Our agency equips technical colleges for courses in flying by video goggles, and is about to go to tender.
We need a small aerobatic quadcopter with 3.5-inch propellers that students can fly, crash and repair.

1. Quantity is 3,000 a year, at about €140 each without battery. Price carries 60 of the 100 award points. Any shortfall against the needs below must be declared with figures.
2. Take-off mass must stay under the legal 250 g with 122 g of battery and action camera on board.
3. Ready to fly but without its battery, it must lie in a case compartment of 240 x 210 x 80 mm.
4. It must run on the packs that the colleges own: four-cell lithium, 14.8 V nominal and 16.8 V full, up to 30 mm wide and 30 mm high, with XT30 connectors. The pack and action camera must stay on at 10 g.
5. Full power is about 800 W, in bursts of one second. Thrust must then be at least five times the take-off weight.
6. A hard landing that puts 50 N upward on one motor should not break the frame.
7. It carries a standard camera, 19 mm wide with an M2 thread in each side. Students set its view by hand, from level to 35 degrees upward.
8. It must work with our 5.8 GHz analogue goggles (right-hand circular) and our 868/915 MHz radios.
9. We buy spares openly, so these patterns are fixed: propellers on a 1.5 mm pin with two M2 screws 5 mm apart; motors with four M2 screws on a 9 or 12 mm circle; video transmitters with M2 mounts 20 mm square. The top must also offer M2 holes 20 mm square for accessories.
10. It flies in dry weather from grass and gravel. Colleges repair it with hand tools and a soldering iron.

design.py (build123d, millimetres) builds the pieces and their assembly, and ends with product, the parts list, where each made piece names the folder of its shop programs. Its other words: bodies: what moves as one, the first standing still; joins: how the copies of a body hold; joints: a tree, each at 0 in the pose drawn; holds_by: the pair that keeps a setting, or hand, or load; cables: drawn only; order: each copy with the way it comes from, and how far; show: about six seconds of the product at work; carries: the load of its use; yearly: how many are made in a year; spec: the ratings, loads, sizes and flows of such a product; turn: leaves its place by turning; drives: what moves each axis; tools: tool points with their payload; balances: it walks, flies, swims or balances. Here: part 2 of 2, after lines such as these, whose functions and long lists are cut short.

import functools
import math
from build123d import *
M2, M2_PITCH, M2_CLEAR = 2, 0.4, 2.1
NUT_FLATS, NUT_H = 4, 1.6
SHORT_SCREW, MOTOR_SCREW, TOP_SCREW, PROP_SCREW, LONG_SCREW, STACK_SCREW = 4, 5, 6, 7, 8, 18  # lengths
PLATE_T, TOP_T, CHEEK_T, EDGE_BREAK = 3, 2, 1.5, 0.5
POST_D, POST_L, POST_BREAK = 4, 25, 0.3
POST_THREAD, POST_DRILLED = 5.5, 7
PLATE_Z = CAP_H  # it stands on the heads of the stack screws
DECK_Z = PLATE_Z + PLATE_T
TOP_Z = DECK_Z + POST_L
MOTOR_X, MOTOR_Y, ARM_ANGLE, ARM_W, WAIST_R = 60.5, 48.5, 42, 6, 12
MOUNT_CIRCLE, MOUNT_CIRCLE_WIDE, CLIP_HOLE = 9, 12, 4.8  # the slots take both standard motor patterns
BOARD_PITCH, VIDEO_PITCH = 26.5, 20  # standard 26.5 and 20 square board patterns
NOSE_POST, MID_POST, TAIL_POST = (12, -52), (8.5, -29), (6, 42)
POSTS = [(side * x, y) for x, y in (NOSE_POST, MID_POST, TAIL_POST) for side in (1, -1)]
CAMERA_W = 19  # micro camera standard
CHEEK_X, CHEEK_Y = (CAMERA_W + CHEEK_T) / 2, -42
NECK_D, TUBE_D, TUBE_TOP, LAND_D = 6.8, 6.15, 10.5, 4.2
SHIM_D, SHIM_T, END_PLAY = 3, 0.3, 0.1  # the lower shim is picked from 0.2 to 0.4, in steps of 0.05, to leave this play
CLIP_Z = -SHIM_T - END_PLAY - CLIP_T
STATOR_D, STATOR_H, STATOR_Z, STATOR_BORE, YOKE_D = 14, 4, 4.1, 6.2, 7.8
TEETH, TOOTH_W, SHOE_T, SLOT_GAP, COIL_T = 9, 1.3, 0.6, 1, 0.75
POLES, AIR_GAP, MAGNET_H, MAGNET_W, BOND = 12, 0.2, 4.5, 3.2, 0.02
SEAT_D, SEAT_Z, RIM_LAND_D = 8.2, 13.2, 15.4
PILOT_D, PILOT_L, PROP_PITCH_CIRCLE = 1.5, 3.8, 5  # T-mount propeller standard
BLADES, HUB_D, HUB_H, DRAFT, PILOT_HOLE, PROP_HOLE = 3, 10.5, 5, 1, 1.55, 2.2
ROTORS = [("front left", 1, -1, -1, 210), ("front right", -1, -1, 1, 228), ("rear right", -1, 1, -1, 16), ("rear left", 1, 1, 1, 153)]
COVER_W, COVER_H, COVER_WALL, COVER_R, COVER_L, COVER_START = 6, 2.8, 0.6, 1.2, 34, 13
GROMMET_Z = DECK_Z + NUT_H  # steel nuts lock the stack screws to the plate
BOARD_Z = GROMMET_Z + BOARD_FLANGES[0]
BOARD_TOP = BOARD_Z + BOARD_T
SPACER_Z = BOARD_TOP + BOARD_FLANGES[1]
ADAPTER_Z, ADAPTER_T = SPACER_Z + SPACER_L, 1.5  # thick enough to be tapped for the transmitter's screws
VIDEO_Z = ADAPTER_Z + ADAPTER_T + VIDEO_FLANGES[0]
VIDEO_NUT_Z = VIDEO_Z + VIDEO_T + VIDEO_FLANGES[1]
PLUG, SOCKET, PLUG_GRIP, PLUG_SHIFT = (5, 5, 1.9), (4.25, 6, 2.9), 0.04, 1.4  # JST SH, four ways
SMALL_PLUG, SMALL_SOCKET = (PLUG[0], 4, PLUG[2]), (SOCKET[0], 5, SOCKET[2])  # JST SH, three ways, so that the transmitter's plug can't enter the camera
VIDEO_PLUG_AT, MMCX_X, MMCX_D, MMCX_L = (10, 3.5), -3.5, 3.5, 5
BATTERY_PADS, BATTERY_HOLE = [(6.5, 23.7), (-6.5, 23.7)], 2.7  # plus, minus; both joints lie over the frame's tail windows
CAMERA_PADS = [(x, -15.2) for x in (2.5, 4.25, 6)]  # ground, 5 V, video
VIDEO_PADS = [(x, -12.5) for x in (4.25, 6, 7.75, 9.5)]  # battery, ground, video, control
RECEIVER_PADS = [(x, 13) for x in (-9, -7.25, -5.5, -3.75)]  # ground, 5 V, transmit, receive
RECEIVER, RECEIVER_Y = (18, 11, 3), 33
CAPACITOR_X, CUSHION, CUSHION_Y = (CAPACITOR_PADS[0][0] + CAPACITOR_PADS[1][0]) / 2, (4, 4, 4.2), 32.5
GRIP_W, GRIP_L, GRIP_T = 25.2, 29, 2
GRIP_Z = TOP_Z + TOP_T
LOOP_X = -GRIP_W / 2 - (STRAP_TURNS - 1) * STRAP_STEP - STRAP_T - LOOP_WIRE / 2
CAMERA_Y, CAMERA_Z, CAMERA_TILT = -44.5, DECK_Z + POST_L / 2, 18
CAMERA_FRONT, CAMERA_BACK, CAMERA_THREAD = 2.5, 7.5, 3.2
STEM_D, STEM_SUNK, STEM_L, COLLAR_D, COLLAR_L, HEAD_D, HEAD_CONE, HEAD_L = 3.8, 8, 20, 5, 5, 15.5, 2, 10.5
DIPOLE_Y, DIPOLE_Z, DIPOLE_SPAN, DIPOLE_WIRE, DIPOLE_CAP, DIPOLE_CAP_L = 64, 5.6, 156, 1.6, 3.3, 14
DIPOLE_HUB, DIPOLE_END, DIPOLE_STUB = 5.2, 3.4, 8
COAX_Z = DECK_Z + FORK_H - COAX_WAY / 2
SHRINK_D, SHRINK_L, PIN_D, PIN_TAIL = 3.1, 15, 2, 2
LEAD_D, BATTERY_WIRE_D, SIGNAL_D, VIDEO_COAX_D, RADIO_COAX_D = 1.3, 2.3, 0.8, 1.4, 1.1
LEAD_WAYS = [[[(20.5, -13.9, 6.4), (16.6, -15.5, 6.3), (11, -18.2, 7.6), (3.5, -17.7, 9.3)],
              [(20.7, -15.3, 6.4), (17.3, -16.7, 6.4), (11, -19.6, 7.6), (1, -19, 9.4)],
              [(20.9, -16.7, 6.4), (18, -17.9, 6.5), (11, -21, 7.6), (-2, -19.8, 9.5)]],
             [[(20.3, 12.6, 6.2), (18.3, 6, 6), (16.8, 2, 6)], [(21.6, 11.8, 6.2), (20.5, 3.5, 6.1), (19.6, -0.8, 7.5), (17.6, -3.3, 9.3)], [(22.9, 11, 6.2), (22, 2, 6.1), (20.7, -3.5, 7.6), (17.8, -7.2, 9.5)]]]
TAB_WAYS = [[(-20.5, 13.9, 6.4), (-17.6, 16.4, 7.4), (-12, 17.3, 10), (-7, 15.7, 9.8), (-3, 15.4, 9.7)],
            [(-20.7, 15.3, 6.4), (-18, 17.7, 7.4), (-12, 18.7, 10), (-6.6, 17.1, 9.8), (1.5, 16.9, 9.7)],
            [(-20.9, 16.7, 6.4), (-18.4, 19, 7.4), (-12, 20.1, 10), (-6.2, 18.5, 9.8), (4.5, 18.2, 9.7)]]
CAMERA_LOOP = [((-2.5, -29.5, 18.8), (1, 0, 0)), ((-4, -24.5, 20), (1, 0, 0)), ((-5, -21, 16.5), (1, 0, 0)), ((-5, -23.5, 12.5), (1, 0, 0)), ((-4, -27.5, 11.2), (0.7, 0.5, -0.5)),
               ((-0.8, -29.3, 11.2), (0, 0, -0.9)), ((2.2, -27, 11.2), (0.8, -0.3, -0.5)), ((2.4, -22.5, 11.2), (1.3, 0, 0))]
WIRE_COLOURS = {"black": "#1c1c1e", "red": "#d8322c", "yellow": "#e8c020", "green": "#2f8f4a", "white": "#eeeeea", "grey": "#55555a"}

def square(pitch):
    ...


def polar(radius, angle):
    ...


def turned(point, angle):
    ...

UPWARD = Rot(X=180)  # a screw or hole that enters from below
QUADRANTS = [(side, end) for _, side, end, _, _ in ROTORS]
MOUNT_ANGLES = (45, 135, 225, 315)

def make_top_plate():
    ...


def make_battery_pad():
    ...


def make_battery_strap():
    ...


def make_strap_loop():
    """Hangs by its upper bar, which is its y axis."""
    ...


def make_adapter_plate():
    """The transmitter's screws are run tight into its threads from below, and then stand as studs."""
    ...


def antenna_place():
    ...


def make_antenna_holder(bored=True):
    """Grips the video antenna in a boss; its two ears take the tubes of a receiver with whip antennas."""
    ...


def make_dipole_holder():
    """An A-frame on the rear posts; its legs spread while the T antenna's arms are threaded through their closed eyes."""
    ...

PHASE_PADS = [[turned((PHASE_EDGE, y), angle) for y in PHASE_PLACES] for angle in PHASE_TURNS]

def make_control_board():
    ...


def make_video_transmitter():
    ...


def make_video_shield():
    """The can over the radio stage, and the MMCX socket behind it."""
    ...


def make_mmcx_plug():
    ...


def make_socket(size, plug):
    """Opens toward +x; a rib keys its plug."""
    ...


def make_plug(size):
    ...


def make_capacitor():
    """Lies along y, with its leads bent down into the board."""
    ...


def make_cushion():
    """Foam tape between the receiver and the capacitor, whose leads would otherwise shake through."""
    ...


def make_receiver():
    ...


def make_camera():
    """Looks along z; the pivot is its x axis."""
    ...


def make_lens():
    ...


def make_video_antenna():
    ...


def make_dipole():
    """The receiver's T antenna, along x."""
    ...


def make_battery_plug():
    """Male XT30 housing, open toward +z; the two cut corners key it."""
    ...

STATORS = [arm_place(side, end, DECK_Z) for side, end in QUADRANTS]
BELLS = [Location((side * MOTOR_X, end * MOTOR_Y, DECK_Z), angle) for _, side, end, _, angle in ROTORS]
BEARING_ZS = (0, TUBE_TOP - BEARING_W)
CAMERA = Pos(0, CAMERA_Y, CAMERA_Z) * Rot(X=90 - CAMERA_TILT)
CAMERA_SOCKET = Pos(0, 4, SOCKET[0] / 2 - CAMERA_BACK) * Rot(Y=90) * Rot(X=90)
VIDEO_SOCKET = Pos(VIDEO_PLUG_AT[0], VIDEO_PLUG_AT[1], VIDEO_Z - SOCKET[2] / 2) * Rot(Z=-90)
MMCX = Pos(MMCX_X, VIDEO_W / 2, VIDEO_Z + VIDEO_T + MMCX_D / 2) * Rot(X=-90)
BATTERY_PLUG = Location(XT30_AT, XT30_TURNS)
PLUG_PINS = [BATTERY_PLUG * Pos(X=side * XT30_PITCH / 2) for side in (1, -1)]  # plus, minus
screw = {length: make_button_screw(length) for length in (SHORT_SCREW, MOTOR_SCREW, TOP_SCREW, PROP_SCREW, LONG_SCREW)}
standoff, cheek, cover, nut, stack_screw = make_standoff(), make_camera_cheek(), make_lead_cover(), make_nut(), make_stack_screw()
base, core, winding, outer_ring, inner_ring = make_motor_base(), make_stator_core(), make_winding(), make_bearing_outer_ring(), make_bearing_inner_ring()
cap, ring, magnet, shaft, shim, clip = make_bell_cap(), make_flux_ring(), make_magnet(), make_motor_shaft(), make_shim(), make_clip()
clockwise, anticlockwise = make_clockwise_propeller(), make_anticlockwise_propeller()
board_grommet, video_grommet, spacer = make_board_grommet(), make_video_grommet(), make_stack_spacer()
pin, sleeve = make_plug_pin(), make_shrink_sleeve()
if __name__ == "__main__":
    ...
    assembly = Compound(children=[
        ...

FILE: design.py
        Pos(Z=TOP_Z) * make_top_plate(),  # Top plate-1
        Pos(Z=GRIP_Z) * make_battery_pad(),  # Battery pad-1
        Pos() * make_battery_strap(),  # Battery strap-1
        Pos(LOOP_X, 0, GRIP_Z - 1) * make_strap_loop(),  # Strap loop-1
        *[Pos(x, y, DECK_Z) * standoff for x, y in POSTS],  # Standoff
        *[Pos(x - CHEEK_T / 2, CHEEK_Y, DECK_Z) * Plane.YZ.location * cheek for x in (CHEEK_X, -CHEEK_X)],  # Camera cheek
        *[Pos(x, y, PLATE_Z) * UPWARD * screw[LONG_SCREW] for x, y in POSTS],  # Post screw
        *[Pos(x, y, TOP_Z + TOP_T) * screw[TOP_SCREW] for x, y in POSTS],  # Top screw
        *[at * Pos(X=-COVER_START - COVER_L) * cover for at in STATORS],  # Lead cover
        *[at * base for at in STATORS],  # Motor base
        *[at * core for at in STATORS],  # Stator core
        *[at * winding for at in STATORS],  # Winding
        *[at * Pos(Z=z) * outer_ring for at in STATORS for z in BEARING_ZS],  # Bearing outer ring
        *[at * Pos(*polar(MOUNT_CIRCLE / 2, a), -PLATE_T) * UPWARD * screw[MOTOR_SCREW] for at in STATORS for a in MOUNT_ANGLES],  # Motor screw
        *[at * Pos(Z=z) * inner_ring for at in BELLS for z in BEARING_ZS],  # Bearing inner ring
        *[at * shaft for at in BELLS],  # Motor shaft
        *[at * cap for at in BELLS],  # Bell cap
        *[at * ring for at in BELLS],  # Flux ring
        *[at * Rot(Z=k * 360 / POLES) * magnet for at in BELLS for k in range(0, POLES, 2)],  # Magnet
        *[at * Rot(Z=k * 360 / POLES) * magnet for at in BELLS for k in range(1, POLES, 2)],  # Reversed magnet
        *[at * Pos(Z=z) * shim for at in BELLS for z in (-SHIM_T, TUBE_TOP)],  # Shim
        *[at * Pos(Z=CLIP_Z) * clip for at in BELLS],  # Shaft clip
        *[at * Pos(Z=SEAT_Z) * clockwise for at in BELLS[0::2]],  # Clockwise propeller
        *[at * Pos(Z=SEAT_Z) * anticlockwise for at in BELLS[1::2]],  # Anticlockwise propeller
        *[at * Pos(0, side * PROP_PITCH_CIRCLE / 2, SEAT_Z + HUB_H) * screw[PROP_SCREW] for at in BELLS for side in (1, -1)],  # Propeller screw
        *[Pos(x, y, PLATE_Z) * UPWARD * stack_screw for x, y in square(BOARD_PITCH)],  # Stack screw
        *[Pos(x, y, DECK_Z) * nut for x, y in square(BOARD_PITCH)],  # Lock nut
        *[Pos(x, y, GROMMET_Z) * board_grommet for x, y in square(BOARD_PITCH)],  # Board grommet
        Pos(Z=BOARD_Z) * make_control_board(),  # Control board-1
        Pos() * make_capacitor(),  # Capacitor-1
        *[Pos(x, y, SPACER_Z) * spacer for x, y in square(BOARD_PITCH)],  # Stack spacer
        Pos(Z=ADAPTER_Z) * make_adapter_plate(),  # Adapter plate-1
        *[Pos(x, y, ADAPTER_Z + ADAPTER_T) * nut for x, y in square(BOARD_PITCH)],  # Stack nut
        *[Pos(x, y, ADAPTER_Z) * UPWARD * screw[LONG_SCREW] for x, y in square(VIDEO_PITCH)],  # Video screw
        *[Pos(x, y, ADAPTER_Z + ADAPTER_T) * video_grommet for x, y in square(VIDEO_PITCH)],  # Video grommet
        *[Pos(x, y, VIDEO_NUT_Z) * nut for x, y in square(VIDEO_PITCH)],  # Video nut
        Pos(Z=VIDEO_Z) * make_video_transmitter(),  # Video transmitter-1
        Pos(Z=VIDEO_Z) * make_video_shield(),  # Video shield-1
        VIDEO_SOCKET * make_socket(SOCKET, PLUG),  # Video socket-1
        VIDEO_SOCKET * make_plug(PLUG),  # Video plug-1
        MMCX * make_mmcx_plug(),  # Antenna plug-1
        Pos(0, RECEIVER_Y, DECK_Z) * make_receiver(),  # Receiver-1
        Pos(CAPACITOR_X, CUSHION_Y, DECK_Z + RECEIVER[2]) * make_cushion(),  # Cushion-1
        CAMERA * make_camera(),  # Camera-1
        CAMERA * make_lens(),  # Lens-1
        CAMERA * CAMERA_SOCKET * make_socket(SMALL_SOCKET, SMALL_PLUG),  # Camera socket-1
        CAMERA * CAMERA_SOCKET * make_plug(SMALL_PLUG),  # Camera plug-1
        *[CAMERA * Rot(Y=side * 90) * Pos(Z=CAMERA_W / 2 + CHEEK_T) * screw[SHORT_SCREW] for side in (1, -1)],  # Camera screw
        Pos() * make_antenna_holder(),  # Antenna holder-1
        antenna_place() * make_video_antenna(),  # Video antenna-1
        Pos(Z=DECK_Z) * make_dipole_holder(),  # Dipole holder-1
        Pos(0, DIPOLE_Y, DIPOLE_Z) * make_dipole(),  # Dipole-1
        BATTERY_PLUG * make_battery_plug(),  # Battery plug-1
        *[at * pin for at in PLUG_PINS],  # Plug pin
        PLUG_PINS[0] * sleeve,  # Plus sleeve-1
        PLUG_PINS[1] * sleeve,  # Minus sleeve-1
    ])


def copies(piece, count=1, group=0):
    """The names of count copies of a piece; group picks one motor's share."""
    return [f"{piece}-{group * count + k + 1}" for k in range(count)]


def made(folder, material, finish):
    return {"folder": folder, "material": material, "finish": finish}


def bought(name, material, finish, grams, **more):
    return {"bought": name, "material": material, "finish": finish, "grams": grams, **more}


def thread(male, start, end):
    return {"male": male, "d": M2, "pitch": M2_PITCH, "from": start, "to": end}


def button_screw(length):
    return {"bought": f"button head socket screw M2x{length} with locking patch", "material": "steel", "finish": "nickel", "threads": [thread(True, [0, 0, 0], [0, 0, -length])]}


def spot(place, *point):
    return tuple((place * Pos(*point)).position)


def heading(place, *way):
    return tuple((place * Pos(*way)).position - place.position)


def via(point, way=None, body="frame"):
    return [body, list(point), *([list(way)] if way else [])]


def leaving(place, point, way, body="frame"):
    """A cable's point and direction, given in a piece's own coordinates."""
    return via(spot(place, *point), heading(place, *way), body)


def wire(d, colour, *points):
    return {"d": d, "finish": f"{WIRE_COLOURS[colour]} rubber", "through": [p if isinstance(p, list) else via(p) for p in points]}


def motor_leads(k):
    """Three leads from the coils, through the cover and round the stack to their plated holes; those that come low enter from beneath."""
    at, on_tab, on_arm_z, leads = STATORS[k], PHASE_PADS[k][0][1] > BOARD_PITCH / 2, COVER_H / 2, []
    ways = TAB_WAYS if on_tab else [[turned(p, 180 if QUADRANTS[k][0] < 0 else 0) for p in way] for way in LEAD_WAYS[k % 2]]
    for n, (pad, bends) in enumerate(zip(PHASE_PADS[k], ways)):
        across = (1 - n) * (LEAD_D + 0.1)
        leads.append(wire(LEAD_D, "black", leaving(at, (-4.9, across, STATOR_Z - COIL_T - LEAD_D / 2), (-1, 0, -0.35)), leaving(at, (1 - COVER_START, across, on_arm_z), (-1, 0, 0)),
                          leaving(at, (-COVER_START - COVER_L, across, on_arm_z), (-1, 0, 0)), *bends, (*pad, BOARD_Z - LEAD_D / 2 if bends[-1][2] < BOARD_Z else BOARD_TOP + LEAD_D / 2)))
    return leads


def battery_leads():
    """Over the receiver, up between the rear posts and through the top plate's notch."""
    low, gap = BOARD_TOP + BATTERY_WIRE_D / 2, BATTERY_WIRE_D / 2 + 0.05
    return [wire(BATTERY_WIRE_D, colour, (*pad, low), via((side * gap, 31.5, low + 0.2), (0, 1, 0.05)), via((side * gap, TAIL_POST[1] - 1.3, 20.5), (0, 0.1, 1)), via((side * gap, TAIL_POST[1] + 0.2, TOP_Z), (0, 0.35, 1)),
                 leaving(pin, (0, 0, -SHRINK_L), UP), leaving(pin, (0, 0, -PIN_TAIL), UP)) for colour, side, pad, pin in zip(("red", "black"), (1, -1), BATTERY_PADS, PLUG_PINS)]


def harnesses():
    end, on_pad = PLUG[0] / 2 + PLUG_SHIFT, BOARD_TOP + SIGNAL_D / 2
    camera = [wire(SIGNAL_D, colour, leaving(CAMERA * CAMERA_SOCKET, (end, k - 1, 0), (1, 0, 0), "camera"), *[(u + k * du, v + k * dv, w + k * dw) for (u, v, w), (du, dv, dw) in CAMERA_LOOP], (x - 0.2, -18, 11.2), (x, y, on_pad))
              for k, (colour, (x, y)) in enumerate(zip(("black", "red", "yellow"), CAMERA_PADS))]
    video = [wire(SIGNAL_D, colour, leaving(VIDEO_SOCKET, (end, k - 1.5, 0), (1, 0, 0)), via((k + 3.7, -9.5, 18.5), AHEAD), via((x - 0.3, -17.3, 19.2), AHEAD), via((x, -21, 15.6), DOWN),
                  via((x, -17.6, 12.1), (0, 1, -0.2)), (x, y, on_pad)) for k, (colour, (x, y)) in enumerate(zip(("red", "black", "yellow", "green"), VIDEO_PADS))]
    receiver = [wire(SIGNAL_D, colour, (x, y, on_pad), (x - k / 4, y + 2.5, 12), via((x + 0.3 - k / 2, BATTERY_PADS[1][1], 13.6), (0, 1, 0)), (k * 0.85 - 8.4, RECEIVER_Y, DECK_Z + RECEIVER[2] + SIGNAL_D / 2))
                for k, (colour, (x, y)) in enumerate(zip(("black", "red", "white", "yellow"), RECEIVER_PADS))]
    return camera + video + receiver


def antenna_leads():
    return [wire(VIDEO_COAX_D, "black", leaving(antenna_place(), (0, 0, -STEM_SUNK), DOWN), leaving(antenna_place(), (0, 0, -STEM_SUNK - 2), DOWN), via((-3.2, 41.5, 14.5), (-0.3, -1, -0.3)),
                 (-4.2, 35, 15.5), (-3.8, 26, 21), leaving(MMCX, (0, 0, MMCX_L), DOWN)),
            wire(RADIO_COAX_D, "grey", via((0, DIPOLE_Y - DIPOLE_STUB, DIPOLE_Z), AHEAD), via((0, TAIL_POST[1] + 1, COAX_Z), AHEAD), (0, RECEIVER_Y + RECEIVER[1] / 2 - 0.2, DECK_Z + RECEIVER[2] - 0.7))]


CARBON, PHENOLIC = "3K twill carbon fibre epoxy", "phenolic laminate"  # the carbon's fibres run at 45 degrees to the nose, within 3 of the arms
HOLDER_MATERIAL = "TPU"
STRAP = "hook-and-loop battery strap 15 x 200 with a steel loop"
STATOR = "wound stator 1404, 9 slots, 3850 rpm/V, 13.5 A"
BEARING = "shielded miniature ball bearing MR52ZZ, 2 x 5 x 2.5"
VIDEO = "video transmitter 5.8 GHz 600 mW, 7 to 26 V, 20 x 20, MMCX"
CAMERA_UNIT = "micro FPV camera 19 x 19, 4.5 to 27 V"
XT30_UNIT = "XT30 male plug, 15 A, 30 A peak"
MOTORS = range(len(ROTORS))
UP, DOWN, AHEAD = [0, 0, 1], [0, 0, -1], [0, -1, 0]


def put(names, way=None, travel=20, **more):
    return {"put": names, **({"from": list(way), "travel": travel} if way else {}), **more}


def one(piece, k):
    return f"{piece}-{k + 1}"


def propeller_of(k):
    return one("Anticlockwise propeller" if ROTORS[k][3] > 0 else "Clockwise propeller", k // 2)


def magnets_of(k):
    return copies("Magnet", POLES // 2, k) + copies("Reversed magnet", POLES // 2, k)


def motor_steps(k):
    outer, inner, shims = copies("Bearing outer ring", 2, k), copies("Bearing inner ring", 2, k), copies("Shim", 2, k)
    return [{"group": f"bell {k + 1}", "steps": [put([one("Bell cap", k)]), put([one("Motor shaft", k)], UP), put([one("Flux ring", k)], DOWN),
                                                 put(magnets_of(k), DOWN), put([shims[1]], DOWN)]},
            {"group": f"motor {k + 1}", "steps": [put([one("Motor base", k)]), put([outer[0], inner[0]], DOWN), put([outer[1], inner[1]], UP),
                                                  put([one("Stator core", k), one("Winding", k)], UP), put([f"@bell {k + 1}"], UP), put([shims[0]], DOWN),
                                                  put([one("Shaft clip", k)], heading(BELLS[k], -1, 0, 0), 12)]}]


product = {
    "name": "3.5-inch freestyle FPV quadcopter",
    "yearly": 3000,
    "pieces": {
        "Bottom plate": made("bottom_plate", CARBON, "#29292c plastic"),
        "Top plate": made("top_plate", PHENOLIC, "#3a3a3e plastic"),
        "Camera cheek": made("camera_cheek", PHENOLIC, "#29292c plastic"),
        "Standoff": {**made("standoff", "aluminium 6061-T6", "black anodised"),
                     "threads": [thread(False, [0, 0, 0], [0, 0, POST_THREAD]), thread(False, [0, 0, POST_L], [0, 0, POST_L - POST_THREAD])]},
        "Lead cover": made("lead_cover", "PC", "#383432 plastic"),
        "Adapter plate": {**made("adapter_plate", "PC", "clear"), "threads": [thread(False, [x, y, 0], [x, y, ADAPTER_T]) for x, y in square(VIDEO_PITCH)]},
        "Battery pad": made("battery_pad", "rubber", "#2c2c2e rubber"),
        "Stack spacer": made("stack_spacer", "silicone", "#d8382c rubber"),
        "Antenna holder": made("antenna_holder", HOLDER_MATERIAL, "black plastic"),
        "Dipole holder": made("dipole_holder", HOLDER_MATERIAL, "black plastic"),
        "Motor base": made("motor_base", "aluminium 7075-T6", "grey anodised"),
        "Bell cap": made("bell_cap", "aluminium 7075-T6", "grey anodised"),
        "Flux ring": made("flux_ring", "mild steel S235", "#38383c paint"),
        "Motor shaft": made("motor_shaft", "stainless steel 420", "stainless steel"),
        "Clockwise propeller": made("clockwise_propeller", "PC", "#f4583c plastic"),
        "Anticlockwise propeller": made("anticlockwise_propeller", "PC", "#f4583c plastic"),
        "Control board": made("control_board", "FR4", "black plastic"),
        "Stator core": bought(STATOR, "electrical steel", "#55683f paint", 2),
        "Winding": bought(STATOR, "copper", "copper", 1.4),
        "Magnet": bought("arc magnet N52H, 3.2 x 4.5 x 1.1, north inward, nickel plated", "neodymium", "nickel", 0.12),
        "Reversed magnet": bought("arc magnet N52H, 3.2 x 4.5 x 1.1, south inward, nickel plated", "neodymium", "nickel", 0.12),
        "Bearing outer ring": bought(BEARING, "bearing steel", "steel", 0.13),
        "Bearing inner ring": bought(BEARING, "bearing steel", "steel", 0.05),
        "Shim": bought("shim washer 2 x 3 x 0.3", "brass", "brass", 0.01),
        "Shaft clip": {"bought": "DIN6799 1.5"},
        "Post screw": button_screw(LONG_SCREW),
        "Top screw": button_screw(TOP_SCREW),
        "Motor screw": button_screw(MOTOR_SCREW),
        "Propeller screw": button_screw(PROP_SCREW),
        "Video screw": button_screw(LONG_SCREW),
        "Camera screw": button_screw(SHORT_SCREW),
        "Stack screw": {"bought": f"ISO4762 M2x{STACK_SCREW}", "finish": "nickel"},
        "Lock nut": {"bought": "ISO4032 M2"},
        "Stack nut": bought("nylon hexagon nut M2", "PA6", "black plastic", 0.02, threads=[thread(False, [0, 0, 0], [0, 0, NUT_H])]),
        "Video nut": bought("nylon hexagon nut M2", "PA6", "black plastic", 0.02, threads=[thread(False, [0, 0, 0], [0, 0, NUT_H])]),
        "Board grommet": bought("silicone damping grommet M2 x 5.4 for a 3 hole", "silicone", "#d8382c rubber", 0.09),
        "Video grommet": bought("silicone damping grommet M2 x 5.4 for a 3 hole", "silicone", "#d8382c rubber", 0.08),
        "Capacitor": bought("low-ESR electrolytic capacitor 470 uF 35 V, 10 x 13", "aluminium", "black plastic", 1.7),
        "Cushion": bought("double-sided foam tape 4 x 4, 4.5 thick", "foam", "black rubber", 0.02),
        "Insulating tape": bought("glass-cloth insulating tape 0.18 thick, cut to shape", "fabric", "#e8e6dc fabric", 0.25),
        "Video transmitter": bought(VIDEO, "FR4", "#2a281e plastic", 2.6),
        "Video shield": bought(VIDEO, "brass", "brass", 1.6),
        "Video socket": bought(VIDEO, "PA6", "white plastic", 0.1),
        "Video plug": bought("JST SH plug for the transmitter's harness, 1 A", "PA6", "white plastic", 0.05),
        "Antenna plug": bought("straight MMCX plug", "brass", "brass", 0.4),
        "Video antenna": bought("video antenna 5.8 GHz, right-hand circular, coaxial lead", "ABS", "black plastic", 3.2),
        "Receiver": bought("sleeved radio receiver 868/915 MHz, 5 V 0.1 A", "FR4", "black plastic", 0.8),
        "Dipole": bought("T antenna 868/915 MHz, U.FL lead", "TPE", "black rubber", 3.4),
        "Camera": bought(CAMERA_UNIT, "ABS", "black plastic", 5.4,
                         threads=[thread(False, [side * CAMERA_W / 2, 0, 0], [side * (CAMERA_W / 2 - CAMERA_THREAD), 0, 0]) for side in (1, -1)]),
        "Lens": bought(CAMERA_UNIT, "glass", "#141226 plastic", 0.4),
        "Camera socket": bought(CAMERA_UNIT, "PA6", "white plastic", 0.1),
        "Camera plug": bought("three-way JST SH plug for the camera's harness, 1 A", "PA6", "white plastic", 0.05),
        "Battery strap": bought(STRAP, "fabric", "#242426 fabric", 2.4),
        "Strap loop": bought(STRAP, "steel", "nickel", 0.8),
        "Battery plug": bought(XT30_UNIT, "PA6", "#f2c418 plastic", 0.4),
        "Plug pin": bought(XT30_UNIT, "brass", "brass", 0.25),
        "Plus sleeve": bought("heat-shrink sleeve 4 x 15, red", "PE", "#e8483f rubber", 0.05),
        "Minus sleeve": bought("heat-shrink sleeve 4 x 15, black", "PE", "black rubber", 0.05),
    },
    "bodies": {
        "frame": ["Bottom plate-1"],
        **{f"{name} rotor": [one("Motor shaft", k), one("Bell cap", k), one("Flux ring", k), one("Shaft clip", k), propeller_of(k), *magnets_of(k),
                             *copies("Bearing inner ring", 2, k), *copies("Shim", 2, k), *copies("Propeller screw", 2, k)] for k, (name, *_) in enumerate(ROTORS)},
        "camera": ["Camera-1", "Lens-1", "Camera socket-1", "Camera plug-1", *copies("Camera screw", 2)],
    },
    "joins": [
        *[[one("Stator core", k), one("Motor base", k), "glue"] for k in MOTORS],
        *[[ring, one("Motor base", k), "press"] for k in MOTORS for ring in copies("Bearing outer ring", 2, k)],
        *[[one("Motor shaft", k), one("Bell cap", k), "press"] for k in MOTORS],
        *[[one("Flux ring", k), one("Bell cap", k), "press"] for k in MOTORS],
        *[[magnet, one(seat, k), "glue"] for k in MOTORS for magnet in magnets_of(k) for seat in ("Flux ring", "Bell cap")],  # bonded in its notch, each also locks the ring to the cap
        *[[one("Shaft clip", k), one("Motor shaft", k), "snap"] for k in MOTORS],
        *[[one("Lead cover", k), "Bottom plate-1", "glue"] for k in MOTORS],  # adhesive tape
        *[[holder, post, "press"] for holder in ("Antenna holder-1", "Dipole holder-1") for post in copies("Standoff", 2, 2)],
        ["Video antenna-1", "Antenna holder-1", "press"],
        ["Dipole-1", "Dipole holder-1", "press"],
        ["Battery pad-1", "Top plate-1", "glue"],
        ["Insulating tape-1", "Bottom plate-1", "glue"],
        ["Battery strap-1", "Top plate-1", "tie"],
        *[[*pair, "glue"] for pair in (("Receiver-1", "Bottom plate-1"), ("Cushion-1", "Receiver-1"), ("Capacitor-1", "Cushion-1"))],  # adhesive tape that peels off
        ["Capacitor-1", "Control board-1", "solder"],
        ["Video plug-1", "Video socket-1", "press"],  # both harness plugs hold by friction and pull out by hand
        ["Camera plug-1", "Camera socket-1", "press"],
        ["Antenna plug-1", "Video shield-1", "press"],  # an MMCX plug snaps in by a ring inside it
        ["Plus sleeve-1", "Plug pin-1", "press"],  # both sleeves are shrunk on by heat
        ["Minus sleeve-1", "Plug pin-2", "press"],
    ],

    "joints": [
        *[{"name": name, "type": "hinge", "on": "frame", "moves": f"{name} rotor", "at": [side * MOTOR_X, end * MOTOR_Y, DECK_Z + STATOR_Z], "axis": [0, 0, hand]}
          for name, side, end, hand, _ in ROTORS],
        {"name": "camera", "type": "turn-slide", "on": "frame", "moves": "camera", "at": [0, CAMERA_Y, CAMERA_Z], "axis": [0, 1, 0], "about": [-1, 0, 0],
         "range": {"slide": [0, 4.6], "turn": [-78, 40 - CAMERA_TILT]}, "holds_by": ["Camera screw-1", "Camera cheek-1"]},
    ],
    # Torque is 2.5 mN m an ampere; the speed is that without a propeller, which holds it to 31,500 rpm and 4.1 N of thrust at peak torque
    "drives": [{"joint": name, "by": [one("Stator core", k), one("Flux ring", k)], "rated": 0.02, "peak": 0.032, "speed": 57000 * 6, "brake": False} for k, (name, *_) in enumerate(ROTORS)],
    "tools": [{"on": "Top plate-1", "at": [0, 0, GRIP_Z + GRIP_T], "payload_kg": 0.122}],
    "balances": True,
    # Battery rail: a 4S pack on the XT30, 14.8 V (16.8 full), over the red and black leads to the control board, its capacitor, ceramic bank and clamp diode.
    #   It gives about 4 A in a hover; full throttle would take 54 A. There is no fuse: the board measures voltage and current (a 0.2 milliohm shunt),
    #   and its firmware is set to hold the current to the plug's 30 A from the start and to its 15 A after ten seconds.
    #   Each motor (13.5 A peak) hangs by three leads on its own speed controller, which brakes it and reads its position from the idle phase.
    #   A transistor conducts for a third of the time, 7.8 A rms on copper that bears 12; a phase, 11 A rms, has 4 oz on three layers, twice its lead's section.
    #   At 54 A the board's plus loses 14 mV and its ground 10. The stack is open at the sides, and needs the air of flight to cool it.
    #   The video transmitter takes 0.4 A from this rail, with video and a control wire, by its four-wire harness; a coaxial lead feeds its antenna.
    # 12 V rail: the board's gate regulator, 0.1 A, for the four gate drivers.
    # 5 V rail: the board's step-down converter, 1 A. The camera takes 0.2 A and returns video by its three-wire harness.
    #   The receiver takes 0.1 A and talks to the first serial port by its four-wire harness; a coaxial lead feeds it from the dipole.
    # 3.3 V rail: the board's linear regulator, 0.5 A, for the processors, inertial sensor, overlay chip and log memory, all on the board.
    # Stop: the radio's arming switch, or loss of its signal, cuts all four drives; pulling the XT30 isolates the craft.
    "cables": [*[lead for k in MOTORS for lead in motor_leads(k)], *battery_leads(), *harnesses(), *antenna_leads()],
    "order": [
        *[step for k in MOTORS for step in motor_steps(k)],
        {"group": "control", "steps": [put(["Control board-1"]), put(copies("Board grommet", 4), UP), put(["Capacitor-1"], UP)]},
        {"group": "transmitter", "steps": [put(["Video transmitter-1", "Video shield-1", "Video socket-1"]), put(copies("Video grommet", 4), UP),
                                           put(["Video plug-1"], heading(VIDEO_SOCKET, 1, 0, 0), 4)]},
        {"group": "adapter", "steps": [put(["Adapter plate-1"]), put(copies("Video screw", 4), DOWN)]},
        {"group": "nose", "steps": [put(["Camera-1", "Lens-1", "Camera socket-1"]), put(["Camera plug-1"], heading(CAMERA, 0, 0, -1), 10),
                                    put(["Camera cheek-1"], [1, 0, 0]), put(["Camera screw-1"], [1, 0, 0]), put(["Camera cheek-2"], [-1, 0, 0]), put(["Camera screw-2"], [-1, 0, 0])]},
        {"group": "battery lead", "steps": [put(["Battery plug-1", *copies("Plug pin", 2)]), put(["Plus sleeve-1", "Minus sleeve-1"], heading(BATTERY_PLUG, *DOWN))]},
        {"group": "tail", "steps": [put(["Dipole holder-1"]), put(["Dipole-1"], in_place="threaded")]},
        put(["Bottom plate-1"]), put(["Insulating tape-1"], UP),
        *[step for k in MOTORS for step in (put([f"@motor {k + 1}"], UP), put(copies("Motor screw", 4, k), DOWN))],
        put(copies("Lead cover", 4), UP),  # each is slid over its motor's loose leads, then stuck down
        put(["Receiver-1"], UP), put(["Cushion-1"], UP), put(copies("Stack screw", 4), DOWN, 25), put(copies("Lock nut", 4), UP),
        put(["@control"], UP, 25),  # the motor leads and harnesses are soldered to it now, while it lies open
        put(copies("Stack spacer", 4), UP),
        put(["@adapter"], UP), put(copies("Stack nut", 4), UP), put(["@transmitter"], UP), put(copies("Video nut", 4), UP),
        put(copies("Standoff", 6), UP), put(copies("Post screw", 6), DOWN), put(["@tail"], UP, 35), put(["Antenna holder-1"], UP),
        put(["Video antenna-1"], heading(antenna_place(), 0, 0, 1)),
        put(["Antenna plug-1"], [0, 1, 0], 10),  # it is on the antenna's lead, and goes through the holder ahead of the stem
        put(["@nose"], UP, 40),
        put(["Top plate-1"], UP, 15), put(copies("Top screw", 6), UP, 12), put(["Battery pad-1"], UP, 10), put(["Battery strap-1", "Strap loop-1"], in_place="wound"),
        put(["@battery lead"], UP),  # it is soldered on with the capacitor, and bent aside until the top plate is on
        put([propeller_of(k) for k in MOTORS], UP), put(copies("Propeller screw", 8), UP),
    ],
    "show": [
        {"move": {"camera.turn": -CAMERA_TILT}, "seconds": 0.6},
        {"move": {"camera.turn": 15}, "seconds": 0.9},
        {"move": {name: 360 for name, *_ in ROTORS}, "seconds": 1.2},
        {"move": {name: 3600 for name, *_ in ROTORS}, "seconds": 3.5, "steady": True},
    ],
    "carries": [{"on": ["Top plate-1"], "newtons": 9}],  # the battery under full thrust
    "spec": {"grams": 123.8, "volts": 14.8, "watts": 800, "mates": [["Top plate-1", f"holes {VIDEO_PITCH}"]],
             "loads": [*[{"on": one("Bell cap", k), "newtons": 4.5, "way": UP} for k in MOTORS],
                       {"on": "Battery strap-1", "newtons": 12, "way": UP}]},  # the battery flung outward at 10 g
}
